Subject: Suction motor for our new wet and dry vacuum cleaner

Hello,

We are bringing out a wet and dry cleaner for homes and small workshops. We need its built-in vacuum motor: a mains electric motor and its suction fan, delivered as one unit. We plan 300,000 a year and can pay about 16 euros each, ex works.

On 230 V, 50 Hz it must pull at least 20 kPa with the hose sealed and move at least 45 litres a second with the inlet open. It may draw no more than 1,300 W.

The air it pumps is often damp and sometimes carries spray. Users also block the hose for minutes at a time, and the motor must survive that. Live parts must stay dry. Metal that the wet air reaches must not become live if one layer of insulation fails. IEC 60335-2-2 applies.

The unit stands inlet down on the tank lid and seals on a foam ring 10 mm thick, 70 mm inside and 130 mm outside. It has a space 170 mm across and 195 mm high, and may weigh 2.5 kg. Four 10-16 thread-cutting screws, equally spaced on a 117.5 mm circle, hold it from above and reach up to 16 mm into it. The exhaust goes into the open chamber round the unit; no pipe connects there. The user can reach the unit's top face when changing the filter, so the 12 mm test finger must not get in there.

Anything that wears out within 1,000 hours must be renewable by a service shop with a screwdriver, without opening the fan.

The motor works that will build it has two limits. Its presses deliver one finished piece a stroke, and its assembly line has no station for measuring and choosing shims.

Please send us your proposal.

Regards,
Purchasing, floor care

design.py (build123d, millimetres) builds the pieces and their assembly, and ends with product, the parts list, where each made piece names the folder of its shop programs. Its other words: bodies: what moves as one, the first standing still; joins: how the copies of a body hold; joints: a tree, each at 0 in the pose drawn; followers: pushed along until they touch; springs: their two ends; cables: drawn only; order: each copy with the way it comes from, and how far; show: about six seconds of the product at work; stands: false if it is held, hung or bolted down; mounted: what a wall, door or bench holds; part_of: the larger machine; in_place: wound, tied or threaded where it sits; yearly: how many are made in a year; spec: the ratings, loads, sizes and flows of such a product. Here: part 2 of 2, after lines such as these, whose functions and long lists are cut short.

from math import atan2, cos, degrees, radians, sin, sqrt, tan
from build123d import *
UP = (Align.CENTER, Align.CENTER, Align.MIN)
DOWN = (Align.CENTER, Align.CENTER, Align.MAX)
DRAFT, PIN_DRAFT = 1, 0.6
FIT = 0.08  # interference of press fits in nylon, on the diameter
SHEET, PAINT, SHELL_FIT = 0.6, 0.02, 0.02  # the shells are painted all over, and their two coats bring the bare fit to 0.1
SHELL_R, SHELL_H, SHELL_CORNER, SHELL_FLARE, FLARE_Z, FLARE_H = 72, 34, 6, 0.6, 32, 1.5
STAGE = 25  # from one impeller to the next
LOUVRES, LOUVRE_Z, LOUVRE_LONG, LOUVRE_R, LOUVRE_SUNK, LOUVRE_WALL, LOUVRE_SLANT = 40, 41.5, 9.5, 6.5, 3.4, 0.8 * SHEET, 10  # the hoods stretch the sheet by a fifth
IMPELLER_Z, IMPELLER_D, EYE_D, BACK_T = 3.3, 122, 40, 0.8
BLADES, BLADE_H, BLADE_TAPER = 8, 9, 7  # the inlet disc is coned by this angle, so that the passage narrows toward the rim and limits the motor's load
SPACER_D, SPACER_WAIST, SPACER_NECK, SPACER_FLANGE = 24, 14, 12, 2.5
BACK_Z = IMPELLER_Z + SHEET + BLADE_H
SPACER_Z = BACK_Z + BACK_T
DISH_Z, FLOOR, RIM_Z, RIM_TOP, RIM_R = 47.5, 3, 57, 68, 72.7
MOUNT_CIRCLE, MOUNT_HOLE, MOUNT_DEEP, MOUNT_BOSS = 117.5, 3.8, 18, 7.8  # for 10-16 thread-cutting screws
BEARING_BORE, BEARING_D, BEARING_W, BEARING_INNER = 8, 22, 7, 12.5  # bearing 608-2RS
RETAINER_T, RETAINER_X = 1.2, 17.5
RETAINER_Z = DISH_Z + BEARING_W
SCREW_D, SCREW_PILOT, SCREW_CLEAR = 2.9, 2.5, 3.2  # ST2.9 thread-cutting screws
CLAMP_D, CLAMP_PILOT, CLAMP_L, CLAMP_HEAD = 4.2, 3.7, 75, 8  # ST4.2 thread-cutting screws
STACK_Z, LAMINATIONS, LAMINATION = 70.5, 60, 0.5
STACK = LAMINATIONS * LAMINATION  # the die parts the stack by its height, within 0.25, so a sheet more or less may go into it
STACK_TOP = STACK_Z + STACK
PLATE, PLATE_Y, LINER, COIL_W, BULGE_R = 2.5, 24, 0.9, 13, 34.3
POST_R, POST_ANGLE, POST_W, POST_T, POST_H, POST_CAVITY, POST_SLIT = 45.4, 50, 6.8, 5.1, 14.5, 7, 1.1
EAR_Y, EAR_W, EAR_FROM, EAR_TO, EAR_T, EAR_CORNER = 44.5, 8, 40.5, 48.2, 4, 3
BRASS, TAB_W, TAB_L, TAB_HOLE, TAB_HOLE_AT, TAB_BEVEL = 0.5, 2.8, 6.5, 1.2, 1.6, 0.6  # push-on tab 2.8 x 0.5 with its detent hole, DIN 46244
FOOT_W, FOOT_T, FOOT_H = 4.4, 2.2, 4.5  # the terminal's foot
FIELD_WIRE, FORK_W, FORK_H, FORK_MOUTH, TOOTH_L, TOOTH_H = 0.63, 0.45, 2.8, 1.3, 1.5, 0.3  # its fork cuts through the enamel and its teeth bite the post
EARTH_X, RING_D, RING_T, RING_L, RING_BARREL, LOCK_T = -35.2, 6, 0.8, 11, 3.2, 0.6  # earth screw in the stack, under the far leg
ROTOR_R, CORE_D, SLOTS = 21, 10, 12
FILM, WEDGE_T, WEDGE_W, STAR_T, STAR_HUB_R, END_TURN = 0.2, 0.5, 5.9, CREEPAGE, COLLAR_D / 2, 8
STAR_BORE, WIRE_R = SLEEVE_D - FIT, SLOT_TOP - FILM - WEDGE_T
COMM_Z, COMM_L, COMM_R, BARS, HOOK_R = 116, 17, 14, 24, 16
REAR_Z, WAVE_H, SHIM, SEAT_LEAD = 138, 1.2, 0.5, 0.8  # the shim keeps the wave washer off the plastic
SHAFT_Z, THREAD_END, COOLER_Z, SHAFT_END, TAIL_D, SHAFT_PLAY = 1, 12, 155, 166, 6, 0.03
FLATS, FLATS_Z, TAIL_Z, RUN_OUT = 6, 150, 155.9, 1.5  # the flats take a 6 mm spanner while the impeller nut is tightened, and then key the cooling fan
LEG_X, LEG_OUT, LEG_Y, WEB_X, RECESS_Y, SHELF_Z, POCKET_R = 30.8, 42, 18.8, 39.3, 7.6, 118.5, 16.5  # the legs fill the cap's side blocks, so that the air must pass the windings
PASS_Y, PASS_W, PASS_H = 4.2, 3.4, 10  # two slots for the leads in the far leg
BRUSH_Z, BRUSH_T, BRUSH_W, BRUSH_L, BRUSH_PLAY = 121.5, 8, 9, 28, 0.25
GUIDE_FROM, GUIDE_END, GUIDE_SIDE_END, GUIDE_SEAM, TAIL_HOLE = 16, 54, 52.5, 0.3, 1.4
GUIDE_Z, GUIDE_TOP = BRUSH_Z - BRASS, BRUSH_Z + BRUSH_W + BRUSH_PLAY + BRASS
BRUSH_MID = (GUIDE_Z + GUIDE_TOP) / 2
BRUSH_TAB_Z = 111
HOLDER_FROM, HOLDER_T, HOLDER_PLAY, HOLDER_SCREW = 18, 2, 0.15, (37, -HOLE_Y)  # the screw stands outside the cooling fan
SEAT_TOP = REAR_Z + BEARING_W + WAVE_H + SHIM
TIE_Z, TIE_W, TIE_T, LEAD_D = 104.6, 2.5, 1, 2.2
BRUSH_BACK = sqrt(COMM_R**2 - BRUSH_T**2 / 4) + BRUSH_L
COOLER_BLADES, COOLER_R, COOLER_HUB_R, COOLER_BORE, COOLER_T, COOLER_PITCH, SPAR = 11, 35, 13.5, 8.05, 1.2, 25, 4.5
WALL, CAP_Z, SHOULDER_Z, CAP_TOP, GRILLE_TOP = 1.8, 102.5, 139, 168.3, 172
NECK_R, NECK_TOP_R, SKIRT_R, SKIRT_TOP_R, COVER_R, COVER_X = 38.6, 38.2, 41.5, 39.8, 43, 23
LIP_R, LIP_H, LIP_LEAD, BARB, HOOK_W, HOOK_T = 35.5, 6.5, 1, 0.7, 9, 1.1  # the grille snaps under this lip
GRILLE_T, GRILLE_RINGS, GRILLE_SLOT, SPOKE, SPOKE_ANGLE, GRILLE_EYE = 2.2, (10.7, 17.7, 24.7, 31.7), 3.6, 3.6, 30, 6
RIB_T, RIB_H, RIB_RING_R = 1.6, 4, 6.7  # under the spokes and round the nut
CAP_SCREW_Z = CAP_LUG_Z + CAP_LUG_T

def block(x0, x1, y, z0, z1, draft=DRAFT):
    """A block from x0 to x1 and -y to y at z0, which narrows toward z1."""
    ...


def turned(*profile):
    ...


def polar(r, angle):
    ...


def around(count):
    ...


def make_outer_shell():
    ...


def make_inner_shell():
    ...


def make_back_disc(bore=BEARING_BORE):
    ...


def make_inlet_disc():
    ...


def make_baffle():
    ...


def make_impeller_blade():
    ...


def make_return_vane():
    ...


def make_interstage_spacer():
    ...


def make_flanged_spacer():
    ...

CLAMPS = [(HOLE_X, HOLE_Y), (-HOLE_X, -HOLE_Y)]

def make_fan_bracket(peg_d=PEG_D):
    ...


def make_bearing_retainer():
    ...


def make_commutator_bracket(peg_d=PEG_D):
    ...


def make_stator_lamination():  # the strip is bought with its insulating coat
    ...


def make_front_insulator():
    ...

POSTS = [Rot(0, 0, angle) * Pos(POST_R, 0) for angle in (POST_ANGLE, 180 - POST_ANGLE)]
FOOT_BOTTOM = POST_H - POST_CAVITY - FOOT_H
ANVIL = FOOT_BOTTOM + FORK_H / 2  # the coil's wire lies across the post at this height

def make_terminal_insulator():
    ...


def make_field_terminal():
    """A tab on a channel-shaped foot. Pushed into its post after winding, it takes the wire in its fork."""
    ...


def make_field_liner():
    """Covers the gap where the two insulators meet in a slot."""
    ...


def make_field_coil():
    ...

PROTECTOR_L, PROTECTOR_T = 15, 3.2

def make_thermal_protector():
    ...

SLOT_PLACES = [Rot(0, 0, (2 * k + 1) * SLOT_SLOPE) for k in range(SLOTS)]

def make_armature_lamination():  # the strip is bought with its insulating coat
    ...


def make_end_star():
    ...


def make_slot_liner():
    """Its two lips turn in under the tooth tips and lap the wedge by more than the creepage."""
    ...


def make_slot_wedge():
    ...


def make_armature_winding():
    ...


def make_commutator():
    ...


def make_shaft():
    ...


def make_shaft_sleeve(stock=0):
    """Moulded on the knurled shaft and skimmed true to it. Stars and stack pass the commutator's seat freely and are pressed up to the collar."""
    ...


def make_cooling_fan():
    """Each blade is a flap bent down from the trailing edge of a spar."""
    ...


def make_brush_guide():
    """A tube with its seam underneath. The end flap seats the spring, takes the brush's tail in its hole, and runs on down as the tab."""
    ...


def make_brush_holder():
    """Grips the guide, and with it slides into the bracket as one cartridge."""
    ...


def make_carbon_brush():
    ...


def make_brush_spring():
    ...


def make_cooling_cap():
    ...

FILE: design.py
def make_grille():
    high, spigot, catch = GRILLE_TOP - CAP_TOP, LIP_R - 0.05, -LIP_H - 0.2
    inside, tip, under = spigot - HOOK_T, catch - 2.5, high - GRILLE_T
    with BuildPart() as hook:
        add(turned((inside, 0), (inside + 0.15, tip), (spigot - 0.2, tip), (spigot + BARB, catch - 0.7), (spigot + BARB, catch - 0.1), (spigot - 0.05, catch), (spigot, 0)))
        add(block(0, NECK_R, HOOK_W / 2, 0, tip), mode=Mode.INTERSECT)
    with BuildPart() as grille:
        with BuildSketch(Plane.XZ) as section:
            Polygon((0, high), (0, under), (inside, under), (inside, 0), (NECK_TOP_R + 0.1, 0), (NECK_TOP_R, high), align=None)
            fillet(section.vertices().group_by(Axis.Y)[-1].sort_by(Axis.X)[-1], 1.2)
        revolve(axis=Axis.Z)
        with PolarLocations(0, 4):
            add(hook.part)
        with PolarLocations(0, 4, start_angle=SPOKE_ANGLE):
            add(block(RIB_RING_R + 0.5, inside + 0.3, RIB_T / 2, under, under - RIB_H))
        add(turned((RIB_RING_R, under), (RIB_RING_R + RIB_T, under), (RIB_RING_R + RIB_T - 0.1, under - RIB_H), (RIB_RING_R + 0.1, under - RIB_H)))
        with BuildSketch(Plane.XY.offset(high)):
            Circle(GRILLE_EYE / 2)
            for r in GRILLE_RINGS:
                gap = degrees((SPOKE + GRILLE_SLOT) / 2 / r)
                with PolarLocations(0, 4, start_angle=SPOKE_ANGLE):
                    SlotArc(Edge.make_circle(r, start_angle=gap, end_angle=90 - gap), GRILLE_SLOT)
        extrude(amount=-GRILLE_T, mode=Mode.SUBTRACT)
    return grille.part

# ---------------------------------------------------------------- standard parts

def ring(bore, outside, high):
    return turned((bore / 2, 0), (outside / 2, 0), (outside / 2, high), (bore / 2, high))


def make_bearing_ring(inner):
    with BuildPart() as part:
        add(ring(BEARING_BORE, BEARING_INNER, BEARING_W) if inner else ring(BEARING_INNER + 0.6, BEARING_D, BEARING_W))
        with Locations((0, 0, BEARING_W / 2)):
            Torus(BEARING_INNER / 2 + 0.5, 1.12 if inner else 1, mode=Mode.SUBTRACT if inner else Mode.ADD)
    return part.part


def make_nut(d, flats, high, collar=0):
    with BuildPart() as nut:
        with BuildSketch():
            RegularPolygon(flats / 2, 6, major_radius=False)
        extrude(amount=high)
        Cylinder(flats / 2 - 0.3, high + collar, align=UP)
        Hole(d / 2)
    return nut.part


def make_screw(d, length, head_d, head_h):
    with BuildPart() as screw:
        Cylinder(head_d / 2, head_h, align=UP)
        fillet(screw.edges().sort_by(Axis.Z)[-1], head_h / 2)
        add(turned((0, 0), (0, -length), (0.1 * d, -length), (d / 2, 0.8 * d - length), (d / 2, 0)))
        with Locations((0, 0, head_h)):
            for turn in (0, 90):
                Box(head_d / 2, d / 4, head_h / 2, rotation=(0, 0, turn), align=DOWN, mode=Mode.SUBTRACT)
    return screw.part


def make_wave_washer():
    thick, wave = 0.3, (WAVE_H - 0.3) / 2
    rims = [Edge.make_spline([(*polar(d / 2, a), wave + wave * cos(radians(3 * a))) for a in range(0, 360, 10)], periodic=True) for d in (17.8, 21.6)]
    with BuildPart() as washer:
        extrude(Face.make_surface_from_curves(*rims), amount=thick, dir=(0, 0, 1))
    return washer.part


RECEPTACLE_L, CRIMP_X = 13, -0.45


def make_receptacle():
    """Pushed over a tab that ends at z = TAB_L - 0.5; the wire leaves along +z."""
    with BuildPart() as receptacle:
        with BuildSketch():
            with Locations((CRIMP_X, 0)):
                RectangleRounded(2, TAB_W + 1, 0.5)
        extrude(amount=TAB_L)
        Box(BRASS - FIT / 2, TAB_W, TAB_L - 0.4, align=UP, mode=Mode.SUBTRACT)
        with Locations((CRIMP_X, 0, TAB_L)):
            Cylinder(0.8, RECEPTACLE_L - TAB_L, align=UP)
        with Locations((CRIMP_X, 0, TAB_L + 1), (CRIMP_X, 0, RECEPTACLE_L - 2)):
            Cylinder(1.4, 2, align=UP)  # crimps on the conductor and on its insulation
    return receptacle.part


def make_ring_terminal():
    with BuildPart() as terminal:
        with BuildSketch():
            Circle(RING_D / 2)
            Rectangle(RING_L - 4, RING_BARREL - 1, align=(Align.MIN, Align.CENTER))
            Circle(SCREW_CLEAR / 2, mode=Mode.SUBTRACT)
        extrude(amount=RING_T)
        with Locations((RING_L, 0, RING_BARREL / 2 - 0.1)):
            Cylinder(RING_BARREL / 2, 5, rotation=(0, 90, 0), align=DOWN)
    return terminal.part


def make_cable_tie():
    """Drawn tight round the bar between the far leg's two slots and the two leads behind it."""
    lean, bar = (TIE_Z - STACK_TOP) * tan(radians(DRAFT)), PASS_Y - PASS_W / 2 + 0.08
    half = [(WEB_X - lean - 0.05, bar), (LEG_OUT + LEAD_D - lean, bar)]
    with BuildPart() as tie:
        with BuildSketch(Plane.XY.offset(TIE_Z)):
            bundle = Polygon(*half[::-1], *[(x, -y) for x, y in half], align=None)
            offset(amount=TIE_T)
            add(bundle, mode=Mode.SUBTRACT)
        extrude(amount=TIE_W)
        with Locations((LEG_OUT + LEAD_D, 0, TIE_Z + TIE_W / 2)):
            Box(3.6, 5, 4.7, align=(Align.MIN, Align.CENTER, Align.CENTER))
    return tie.part


CHOKE_L = 25


def make_choke():
    with BuildPart() as choke:
        Cylinder(2.3, CHOKE_L, align=UP)
        fillet(choke.edges().filter_by(GeomType.CIRCLE), 0.8)
    return choke.part


# ---------------------------------------------------------------- assembly

TILT = degrees(atan2(RIM_R - 0.2 - NECK_TOP_R, GRILLE_TOP - RIM_TOP - 0.5))
MOTOR = Pos(80, 0, NECK_TOP_R * cos(radians(TILT)) + (GRILLE_TOP - 1) * sin(radians(TILT))) * Rot(0, -90 - TILT, 0) * Rot(0, 0, -90)
HALVES = [MOTOR, MOTOR * Rot(0, 0, 180)]
FLIP = Rot(0, 180, 0)
STAGES = [MOTOR, MOTOR * Pos(0, 0, STAGE)]
TAB_X = (FOOT_T - BRASS) / 2
CHOKE = Plane(origin=(47.5, 26.5, 124), z_dir=(0.5, -10, -23)).location
PROTECTOR = Rot(0, 0, 80) * Pos(BULGE_R - 2.8, 0, STACK_Z - PLATE - COIL_W + 0.1 - PROTECTOR_T / 2)
POST_PLUG = POSTS[0] * Pos(TAB_X, 0, STACK_TOP + POST_H - TAB_L)
BRUSH_PLUG = Pos(GUIDE_END + BRASS / 2, 0, BRUSH_TAB_Z + TAB_L - 0.5) * Rot(180, 0, 0)
EARTH = MOTOR * Pos(EARTH_X, PASS_Y, STACK_TOP) * Rot(0, 0, 180)
LEAD_PLUGS = [Pos(-43.5, 139, TAB_W / 2 + 0.5) * Rot(90, 0, 0), Pos(-10, 135, TAB_W / 2 + 0.5) * Rot(0, -90, 0) * Rot(0, 0, 90)]


def z(height):
    return MOTOR * Pos(0, 0, height)


if __name__ == "__main__":
    blade, vane, back_disc, inlet_disc = make_impeller_blade(), make_return_vane(), make_back_disc(), make_inlet_disc()
    stator_sheet, armature_sheet, liner, wedge, star = make_stator_lamination(), make_armature_lamination(), make_slot_liner(), make_slot_wedge(), make_end_star()
    front_insulator, terminal_insulator, terminal, coil = make_front_insulator(), make_terminal_insulator(), make_field_terminal(), make_field_coil()
    guide, holder, carbon, spring = make_brush_guide(), make_brush_holder(), make_carbon_brush(), make_brush_spring()
    inner_ring, outer_ring = make_bearing_ring(True), make_bearing_ring(False)
    short_screw, screw, clamp_screw = make_screw(SCREW_D, 8, 5.5, 2.4), make_screw(SCREW_D, 9.5, 5.5, 2.4), make_screw(CLAMP_D, CLAMP_L, CLAMP_HEAD, 3.5)
    receptacle, choke, field_liner = make_receptacle(), make_choke(), make_field_liner()
    assembly = Compound(children=[
        MOTOR * make_fan_bracket(),  # Fan end bracket-1
        MOTOR * make_outer_shell(),  # Outer shell-1
        z(STAGE) * make_inner_shell(),  # Inner shell-1
        *[z(STAGE - BLADE_H) * turn * vane for turn in around(BLADES)],  # Return vane
        z(STAGE - BLADE_H - SHEET) * make_baffle(),  # Baffle-1
        *[stage * Pos(0, 0, IMPELLER_Z) * inlet_disc for stage in STAGES],  # Inlet disc
        *[stage * Pos(0, 0, IMPELLER_Z + SHEET) * turn * blade for stage in STAGES for turn in around(BLADES)],  # Impeller blade
        *[stage * Pos(0, 0, BACK_Z) * back_disc for stage in STAGES],  # Back disc
        z(SPACER_Z) * make_interstage_spacer(),  # Interstage spacer-1
        z(SPACER_Z + STAGE) * make_flanged_spacer(),  # Flanged spacer-1
        z(BACK_Z - 2) * ring(8.4, 24, 2),  # Impeller washer-1
        z(BACK_Z - 2) * FLIP * make_nut(8, 13, 6.8, 2.4),  # Impeller nut-1
        MOTOR * make_shaft(),  # Shaft-1
        MOTOR * make_shaft_sleeve(),  # Shaft sleeve-1
        *[z(height) * inner_ring for height in (DISH_Z, REAR_Z)],  # Bearing inner ring
        *[z(height) * outer_ring for height in (DISH_Z, REAR_Z)],  # Bearing outer ring
        z(RETAINER_Z) * make_bearing_retainer(),  # Bearing retainer-1
        *[half * Pos(RETAINER_X, 0, RETAINER_Z + RETAINER_T) * short_screw for half in HALVES],  # Retainer screw
        z(REAR_Z + BEARING_W) * make_wave_washer(),  # Wave washer-1

        z(SEAT_TOP - SHIM) * ring(16, BEARING_D - 0.1, SHIM),  # Shim-1
        *[z(STACK_Z + k * LAMINATION) * armature_sheet for k in range(LAMINATIONS)],  # Armature lamination
        *[place * star for place in (z(STACK_Z) * FLIP, z(STACK_TOP))],  # End star
        *[z(STACK_Z - STAR_T) * turn * liner for turn in SLOT_PLACES],  # Slot liner
        *[z(STACK_Z - STAR_T) * turn * Pos(WIRE_R, -WEDGE_W / 2) * Plane.YZ.location * wedge for turn in SLOT_PLACES],  # Slot wedge
        MOTOR * make_armature_winding(),  # Armature winding-1
        z(COMM_Z) * make_commutator(),  # Commutator-1
        z(REAR_Z + BEARING_W) * ring(COOLER_BORE, SPACER_NECK, COOLER_Z - REAR_Z - BEARING_W),  # Fan spacer-1
        z(COOLER_Z) * make_cooling_fan(),  # Cooling fan-1
        z(COOLER_Z + COOLER_T) * ring(6.4, 12, 1.6),  # Fan washer-1
        z(COOLER_Z + COOLER_T + 1.6) * make_nut(6, 10, 5.2, 1.8),  # Fan nut-1
        *[z(STACK_Z + k * LAMINATION) * stator_sheet for k in range(LAMINATIONS)],  # Stator lamination
        *[half * Pos(0, 0, STACK_Z) * FLIP * front_insulator for half in HALVES],  # Front insulator
        *[half * Pos(0, 0, STACK_TOP) * terminal_insulator for half in HALVES],  # Terminal insulator
        *[half * Pos(0, 0, STACK_Z + STACK / 2) * coil for half in HALVES],  # Field coil
        *[half * Pos(0, 0, STACK_Z + STACK / 2) * side * field_liner for half in HALVES for side in (Location(), FLIP)],  # Field liner
        *[half * post * Pos(0, 0, STACK_TOP + FOOT_BOTTOM) * terminal for half in HALVES for post in POSTS],  # Field terminal
        MOTOR * PROTECTOR * make_thermal_protector(),  # Thermal protector-1
        EARTH * make_ring_terminal(),  # Earth terminal-1
        EARTH * Pos(0, 0, RING_T) * ring(SCREW_CLEAR, RING_D, LOCK_T),  # Earth washer-1
        EARTH * Pos(0, 0, RING_T + LOCK_T) * screw,  # Earth screw-1
        MOTOR * make_commutator_bracket(),  # Commutator end bracket-1
        *[MOTOR * Pos(x, y, GUIDE_TOP) * clamp_screw for x, y in CLAMPS],  # Clamp screw
        *[half * Pos(0, 0, BRUSH_Z + BRUSH_PLAY / 2) * carbon for half in HALVES],  # Carbon brush
        *[half * Pos(BRUSH_BACK, 0, BRUSH_MID) * Rot(0, 90, 0) * spring for half in HALVES],  # Brush spring
        *[half * guide for half in HALVES],  # Brush guide
        *[half * holder for half in HALVES],  # Brush holder
        *[half * Pos(*HOLDER_SCREW, GUIDE_TOP + HOLDER_T) * screw for half in HALVES],  # Holder screw
        *[half * plug * receptacle for half in HALVES for plug in (POST_PLUG, BRUSH_PLUG)],  # Receptacle
        *[plug * receptacle for plug in LEAD_PLUGS],  # Receptacle
        *[half * CHOKE * choke for half in HALVES],  # Choke
        HALVES[1] * make_cable_tie(),  # Cable tie-1
        MOTOR * make_cooling_cap(),  # Cooling cap-1
        *[half * Pos(0, EAR_Y, CAP_SCREW_Z) * short_screw for half in HALVES],  # Cap screw
        z(CAP_TOP) * make_grille(),  # Grille-1
    ])


def at(x, y, height, place=MOTOR):
    return tuple((place * Pos(x, y, height)).position)


def way(x, y, height, place=MOTOR):
    return tuple(Vector(at(x, y, height, place)) - place.position)


def copies(name, count, first=1):
    return [f"{name}-{k}" for k in range(first, first + count)]


def put(*names, side=1, travel=40, place=MOTOR):
    """Along the shaft, from the grille's side (1) or the inlet's (-1), or along a vector."""
    return {"put": list(names), "from": way(*(side if isinstance(side, tuple) else (0, 0, side)), place), "travel": travel}


def route(place, *points, body="frame"):
    """Each point is x, y, z and the way the wire runs there."""
    return [[body, at(*p[:3], place), way(*p[3:], place)] for p in points]


def crimp(plug, sense):
    """Where a lead leaves (1) or enters (-1) a receptacle."""
    return route(plug, (CRIMP_X, 0, RECEPTACLE_L, 0, 0, sense))


def supply(side):
    """From a field coil, through a slot of the far leg and down through the cable tie."""
    x, y, through = -LEG_OUT - LEAD_D / 2, side * LEAD_D / 2, STACK_TOP + PASS_H - LEAD_D / 2 - 0.2
    return route(MOTOR, (-23, side * 16, 107, -1, -side * 0.6, 0.3), (-30, side * PASS_Y, through, -1, -side * 0.3, 0), (-LEG_OUT, side * PASS_Y, through, -1, 0, 0),
                 (x, y, TIE_Z + TIE_W, 0, 0, -1), (x, y, TIE_Z - 1, 0, 0, -1), (-47, y - 1, 97, -0.6, 0, -1))


def lead(through, colour="black"):
    return {"d": LEAD_D, "finish": f"{colour} rubber", "through": through}


def copper(through, d=FIELD_WIRE):
    return {"d": d, "finish": "copper", "through": through}


def made(material, finish, **more):
    return {"material": material, "finish": finish, **more}


def bought(name, material, finish, **more):
    return {"bought": name, "material": material, "finish": finish, **more}


STEEL, GALVANISED, ALUMINIUM, NYLON = "electrical steel M400-50A", "galvanised steel DX51D", "aluminium 5052-H32", "PA6-GF30 V0"
BEARING = "ball bearing 608-2RS, 8 x 22 x 7, rubber seals, water-resistant high-speed grease"
PIECES = {
    "Fan end bracket": made("bakelite", "black plastic"),
    "Commutator end bracket": made("bakelite", "black plastic"),
    "Outer shell": made(GALVANISED, "black paint", set=True),
    "Inner shell": made(GALVANISED, "black paint", set=True),  # only crimps and dimples are set in place; the louvre band is expanded and lanced before painting
    "Return vane": made(GALVANISED, "zinc steel", set=True),
    "Baffle": made(GALVANISED, "zinc steel"),
    "Inlet disc": made(ALUMINIUM, "aluminium"),
    "Impeller blade": made(ALUMINIUM, "aluminium", set=True),
    "Back disc": made(ALUMINIUM, "aluminium"),
    "Interstage spacer": made("aluminium 6061-T6", "aluminium"),
    "Flanged spacer": made("aluminium 6061-T6", "aluminium"),
    "Shaft": made("steel C45", "steel"),
    "Shaft sleeve": made("bakelite", "brown plastic"),
    "Bearing retainer": made(GALVANISED, "zinc steel"),
    "Armature lamination": made(STEEL, "steel"),
    "End star": made(NYLON, "white plastic"),
    "Slot wedge": made("PET", "white plastic"),
    "Cooling fan": made(ALUMINIUM, "aluminium"),
    "Stator lamination": made(STEEL, "steel"),
    "Front insulator": made(NYLON, "white plastic"),
    "Terminal insulator": made(NYLON, "white plastic"),
    "Field terminal": made("brass C260", "tin"),
    "Brush guide": made("brass C260", "brass"),
    "Brush spring": made("spring steel", "steel"),
    "Brush holder": made(NYLON, "black plastic"),
    "Cooling cap": made("PA6 V0", "#38383a plastic"),
    "Grille": made("PA6 V0", "#38383a plastic"),
}
for name, piece in PIECES.items():
    piece["folder"] = name.lower().replace(" ", "_")
PIECES |= {
    "Armature winding": bought("enamelled copper wire 0.4 mm, class 180, 24 coils of 23 turns", "copper", "copper", grams=95),
    "Field coil": bought("enamelled copper wire 0.63 mm, class 180, 110 turns", "copper", "#7a4630 paint", grams=55),
    "Slot liner": bought("preformed slot liner, polyester film 0.2, 34 long", "PET", "white plastic", grams=0.2),
    "Field liner": bought("preformed slot liner, polyester film 0.2, 35 long", "PET", "white plastic", grams=0.4),
    "Commutator": bought("hook commutator 28 x 12.5 x 17, 24 bars on a phenolic body, bore reamed H7", "copper", "copper", grams=40),
    "Carbon brush": bought("motor carbon brush 8 x 9 x 28, with copper tail", "carbon graphite", "black", grams=3.3),
    "Thermal protector": bought("sleeved thermal protector 250 V 8 A, opens at 130 C", "steel", "#d8d4cc plastic", grams=1.5),
    "Choke": bought("suppression choke 3 uH 6 A, in shrink sleeve", "ferrite", "black rubber", grams=2),
    "Receptacle": bought("push-on receptacle 2.8 x 0.5, DIN 46247", "brass", "tin", grams=0.3),
    "Bearing inner ring": bought(BEARING, "bearing steel", "steel", grams=4),
    "Bearing outer ring": bought(BEARING, "bearing steel", "steel", grams=8),
    "Wave washer": bought("wave spring washer for bearing 608, 21.6 x 17.8 x 0.3, 30 N", "spring steel", "bright steel", grams=0.277, flexible=True),
    "Shim": bought("shim ring 16 x 22 x 0.5, steel, DIN 988", "steel", "bright steel", grams=0.7),
    "Earth terminal": bought("crimp ring terminal M3, 0.5-1 mm2, DIN 46234", "copper, tinned", "tin", grams=0.45),
    "Earth washer": bought("serrated lock washer M3, DIN 6798 A, 3.2 x 6, 0.6 high when tight", "zinc steel", "zinc steel", grams=0.07),
    "Earth screw": {"bought": "TAPPING 2.9x9.5"},
    "Cable tie": bought("cable tie 2.5 x 100, heat-stabilised nylon, 80 N", "pa66", "black plastic", grams=0.3, flexible=True),
    "Impeller washer": bought("large or penny washer ISO7093 M8, 24 x 2, zinc steel", "steel", "zinc steel", grams=6.2),
    "Impeller nut": {"bought": "ISO7040 M8"},
    "Fan spacer": bought("aluminium round spacer for an 8 mm shaft, 10 long, outside 12", "aluminium", "aluminium", grams=1.7),
    "Fan washer": {"bought": "ISO7089 M6"},
    "Fan nut": {"bought": "ISO7040 M6"},
    "Clamp screw": {"bought": "TAPPING 4.2x75"},
    "Retainer screw": {"bought": "TAPPING 2.9x8"},
    "Holder screw": {"bought": "TAPPING 2.9x9.5"},
    "Cap screw": {"bought": "TAPPING 2.9x8", "finish": "blackened steel"},
}
PIECES["Shaft"]["threads"] = [{"male": True, "d": 8, "pitch": 1.25, "from": [0, 0, SHAFT_Z], "to": [0, 0, THREAD_END]},
                              {"male": True, "d": TAIL_D, "pitch": 1, "from": [0, 0, TAIL_Z + RUN_OUT], "to": [0, 0, SHAFT_END]}]

STATOR, ARMATURE = copies("Stator lamination", LAMINATIONS), copies("Armature lamination", LAMINATIONS)
LINERS, WEDGES, VANES = copies("Slot liner", SLOTS), copies("Slot wedge", SLOTS), copies("Return vane", BLADES)
IMPELLERS = {k: copies("Impeller blade", BLADES, 1 + BLADES * (k - 1)) for k in (1, 2)}
SIDES = list(zip((1, 2), HALVES))

# The circuit: lead, field coil 1, thermal protector, terminal, choke, brush 1, armature, brush 2, choke, terminal, field coil 2, lead.
# The coils are wound to make opposite poles. Their wires are gripped in the terminals' forks; the two spare tabs take a plug in place of the leads.
# The chokes hang in the brush links and touch nothing else.
SLIT_Z, LEAD_Z = STACK_TOP + ANVIL + FIELD_WIRE / 2, 1.2
ON_COIL = (BULGE_R - POST_R - 1.5, 0, SLIT_Z + 1, 1, 0, -0.2)
TO_TERMINAL = [(-6, 0, SLIT_Z, 1, 0, 0), (TAB_X, 0, SLIT_Z, 1, 0, 0)]
CABLES = [
    *[copper(route(place, ON_COIL, *TO_TERMINAL)) for place in (MOTOR * POSTS[1], HALVES[1] * POSTS[0], HALVES[1] * POSTS[1])],
    copper(route(MOTOR * PROTECTOR, (0, PROTECTOR_L / 2, 0, 0, 1, 0), (-3, PROTECTOR_L / 2 + 4, 2, -0.3, 0.3, 1))),
    copper(route(MOTOR * PROTECTOR, (0, -PROTECTOR_L / 2, 0, 0, -1, 0))
           + route(MOTOR, (24, 20, 57, 0.6, -1, 0.4), (26, 7.5, STACK_Z - 2, 0, 0, 1), (26, 7.5, STACK_TOP + 1, 0, 0, 1), (28.5, 16, STACK_TOP + 5, -0.4, 1, 0))
           + route(MOTOR * POSTS[0], *TO_TERMINAL)),
    # the two supply leads are crimped to the coils' starts, held by the cable tie, and leave by the far brush box; cut short
    lead(supply(1) + route(MOTOR, (-64, 2, 94, -1, -0.6, 0.4))
         + route(Location(), (-35, 88, LEAD_Z, -0.6, 1, 0), (-48, 110, LEAD_Z, 0, 1, 0)) + crimp(LEAD_PLUGS[0], -1)),
    lead(supply(-1) + route(MOTOR, (-63, -6, 96, -1, -0.6, 0.4))
         + route(Location(), (-32, 89, LEAD_Z, -0.6, 1, 0), (-45, 110, LEAD_Z, 0, 1, 0), (-36, 130, LEAD_Z, 1, 0.9, 0)) + crimp(LEAD_PLUGS[1], -1)),
    # the stack's earth lead; the shells are kept from live parts by the bracket's floor and the shaft's sleeve
    lead(route(EARTH, (RING_L, 0, RING_BARREL / 2, 1, 0, 0), (RING_L + 8, 0, -6, 1, 0, -1))
         + route(Location(), (2, 85, LEAD_Z, -0.2, 1, 0), (6, 108, LEAD_Z, 0.6, 1, 0), (30, 118, LEAD_Z, 1, 0, 0)), "green and yellow"),
]
for k, half in SIDES:
    CABLES += [
        lead(crimp(half * POST_PLUG, 1) + route(half, (29.5, 34.5, 133, 0.1, -0.1, 1), (35, 31, 143, 0.8, -0.6, 0), (43, 28, 134, 0.6, -0.1, -1))
             + route(half * CHOKE, (0, 0, 0, 0, 0, 1), (0, 0, CHOKE_L, 0, 0, 1))
             + route(half, (50, 10, 84, 0.1, -0.35, -1), (52, 4, 80.5, 0.3, -1, 0.2)) + crimp(half * BRUSH_PLUG, -1)),
        copper(route(half, (GUIDE_END, 0, BRUSH_MID, -1, 0, 0)) + route(half, (BRUSH_BACK, 0, BRUSH_MID, -1, 0, 0), body=f"brush {k}"), 1.2),  # the brush's tail, soldered outside the flap, keeps the brush in its guide; 16 mm of slack lie coiled in the spring
    ]

product = {
    "name": "Two-stage bypass vacuum motor",
    "yearly": 300000,
    "part_of": "wet and dry vacuum cleaner",
    "stands": False,
    "mounted": ["Fan end bracket-1"],
    "pieces": PIECES,
    "bodies": {
        "frame": ["Fan end bracket-1"],
        "rotor": ["Shaft-1", "Shaft sleeve-1", *ARMATURE, *LINERS, *WEDGES, *copies("End star", 2), "Armature winding-1", "Commutator-1", *copies("Bearing inner ring", 2),
                  *IMPELLERS[1], *IMPELLERS[2], *copies("Back disc", 2), *copies("Inlet disc", 2), "Interstage spacer-1", "Flanged spacer-1",
                  "Impeller washer-1", "Impeller nut-1", "Fan spacer-1", "Cooling fan-1", "Fan washer-1", "Fan nut-1"],
        **{f"brush {k}": [f"Carbon brush-{k}"] for k in (1, 2)},
    },
    "joins": [
        ["Shaft sleeve-1", "Shaft-1", "overmould"],
        *[[name, "Shaft-1", "press"] for name in copies("Bearing inner ring", 2)],
        *[[name, "Shaft sleeve-1", "press"] for name in (*ARMATURE, *copies("End star", 2), "Commutator-1")],  # and locked by the winding's resin
        *[[a, b, "press"] for a, b in zip(ARMATURE, ARMATURE[1:])],  # interlocked by their dimples
        *[["Armature winding-1", name, "tie"] for name in copies("End star", 2)],
        ["Armature winding-1", "Commutator-1", "weld"],  # the hooks are fused to the wire
        *[[name, "Armature winding-1", "glue"] for name in LINERS + WEDGES],  # trickle resin
        *[[blade, f"{disc}-{k}", "stake"] for k in (1, 2) for blade in IMPELLERS[k] for disc in ("Back disc", "Inlet disc")],
        *[[vane, disc, "stake"] for vane in VANES for disc in ("Inner shell-1", "Baffle-1")],
        ["Inner shell-1", "Fan end bracket-1", "crimp"],
        *[["Outer shell-1", "Inner shell-1", how] for how in ("press", "stake")],
        *[[a, b, "weld"] for a, b in zip(STATOR, STATOR[1:])],  # four seams along the stack
        *[[f"Field coil-{k}", f"{name}-{k}", "tie"] for k in (1, 2) for name in ("Front insulator", "Terminal insulator")],
        *[[f"Field liner-{k}", f"Field coil-{(k + 1) // 2}", "glue"] for k in range(1, 5)],  # varnish
        ["Thermal protector-1", "Field coil-1", "glue"],  # varnished on to the coil's end
        *[[f"Brush guide-{k}", f"Brush holder-{k}", "press"] for k in (1, 2)],
        ["Cable tie-1", "Commutator end bracket-1", "tie"],
        *[[f"Field terminal-{k}", f"Terminal insulator-{(k + 1) // 2}", "press"] for k in range(1, 5)],
        *[[f"Receptacle-{2 * k - 1}", f"Field terminal-{2 * k - 1}", "press"] for k in (1, 2)],  # push-on receptacles grip by their own spring
        *[[f"Receptacle-{2 * k}", f"Brush guide-{k}", "press"] for k in (1, 2)],
        ["Grille-1", "Cooling cap-1", "snap"],
    ],
    "joints": [
        {"name": "spin", "type": "hinge", "on": "frame", "moves": "rotor", "at": at(0, 0, DISH_Z), "axis": way(0, 0, -1)},
        # a new brush lifts 3 mm; as it wears shorter it feeds 16 mm the other way
        *[{"name": f"feed {k}", "type": "slide", "on": "frame", "moves": f"brush {k}", "at": at(COMM_R, 0, BRUSH_MID, half), "axis": way(1, 0, 0, half), "range": [0, 3]} for k, half in SIDES],
    ],
    "followers": [{"joint": f"feed {k}", "between": [f"Carbon brush-{k}", "Commutator-1"], "toward": -1} for k in (1, 2)],
    "springs": [{"copy": f"Brush spring-{k}", "from": ["frame", at(GUIDE_END, 0, BRUSH_MID, half)], "to": [f"brush {k}", at(BRUSH_BACK, 0, BRUSH_MID, half)]} for k, half in SIDES],
    "cables": CABLES,
    "order": [
        {"group": "armature stack", "steps": [{"put": ARMATURE[:1]}, *[put(name, travel=10) for name in ARMATURE[1:]]]},  # in the die
        {"group": "armature", "steps": [
            {"put": ["Shaft-1"]}, put("Shaft sleeve-1", travel=115),  # moulded in place
            put("End star-1", travel=110), put("@armature stack", travel=100), put("End star-2", travel=70),
            put(*LINERS), put("Commutator-1", travel=60),
            {"put": ["Armature winding-1"], "in_place": "wound"},
            put(*WEDGES),  # the resin, the commutator's skim and the balancing follow here
            put("Bearing inner ring-2", "Bearing outer ring-2")]},
        {"group": "field", "steps": [
            {"put": STATOR[:1]},
            *[put(name, travel=10) for name in STATOR[1:]],
            put(*copies("Front insulator", 2), side=-1, travel=20), put(*copies("Terminal insulator", 2), travel=20), put(*copies("Field liner", 4)),
            {"put": copies("Field coil", 2), "in_place": "wound"},
            put("Thermal protector-1", side=-1, travel=20), put(*copies("Field terminal", 4), travel=20),
            *[put(f"Earth {name}-1", travel=20) for name in ("terminal", "washer", "screw")]]},
        # each riveted impeller is balanced to UNBALANCE by nibbling the back disc's rim between two blades; the cut differs on each
        *[{"group": f"impeller {k}", "steps": [{"put": [f"Back disc-{k}"]}, put(*IMPELLERS[k], side=-1, travel=10), put(f"Inlet disc-{k}", side=-1, travel=10)]} for k in (1, 2)],
        {"group": "return stage", "steps": [{"put": ["Inner shell-1"]}, put(*VANES, side=-1, travel=10), put("Baffle-1", side=-1, travel=10)]},
        # shim and wave washer are laid in the seat, which centres them, and stay there in a dab of grease
        {"group": "bridge", "steps": [{"put": ["Commutator end bracket-1"]}, put("Shim-1", side=-1, travel=50), put("Wave washer-1", side=-1, travel=50)]},
        *[{"group": f"cartridge {k}", "steps": [
            {"put": [f"Brush guide-{k}"]}, put(f"Brush spring-{k}", side=(-1, 0, 0), place=half), put(f"Carbon brush-{k}", side=(-1, 0, 0), place=half),
            put(f"Brush holder-{k}", travel=15)]} for k, half in SIDES],
        {"put": ["Fan end bracket-1"]},
        put("Bearing inner ring-1", "Bearing outer ring-1"), put("Bearing retainer-1"), put(*copies("Retainer screw", 2)),
        put("@armature", travel=80), put("@field", travel=120), put("@bridge", travel=80), put(*copies("Clamp screw", 2), travel=80),
        {"put": ["Cable tie-1"], "in_place": "tied"},
        *[put(f"@cartridge {k}", side=(1, 0, 0), place=half) for k, half in SIDES], put(*copies("Holder screw", 2)),
        put("Flanged spacer-1", side=-1, travel=50), put("@impeller 2", side=-1), put("Interstage spacer-1", side=-1), put("@return stage", side=-1, travel=60),
        put("@impeller 1", side=-1), put("Impeller washer-1", side=-1), put("Impeller nut-1", side=-1),  # a spanner on the shaft's flats holds against the socket
        put("Fan spacer-1"), put("Cooling fan-1"), put("Fan washer-1"), put("Fan nut-1"),
        put("Outer shell-1", side=-1),  # before it, the whole rotor is trimmed at the first impeller's rim and the cooling fan
        put("Receptacle-2", "Receptacle-4", side=-1, travel=8),
        put("Cooling cap-1", travel=70), put(*copies("Cap screw", 2), travel=70), put("Grille-1", travel=10),
        put("Receptacle-1", "Receptacle-3"),
        put("Receptacle-5", "Receptacle-6", place=Location()),
        *[put(f"Choke-{k}", side=(1, 1, 0), place=half) for k, half in SIDES],
    ],
    "spec": {
        "volts": 230, "watts": 1100, "grams": 2200, "mates": [["Fan end bracket-1", f"PCD {MOUNT_CIRCLE}"]],
        "loads": [{"joint": "spin", "newton_metres": 0.4}],  # at 19,000 rpm; 2.4 for a moment at the start
        "flows": [{"of": "air", "bar": 0.24, "in": at(16, 0, IMPELLER_Z + 3), "out": at(SHELL_R - 4, 0, LOUVRE_Z)}],  # it is suction, with the inlet sealed
    },
    "show": [{"move": {"spin": 2160}, "seconds": 6, "steady": True}],
}
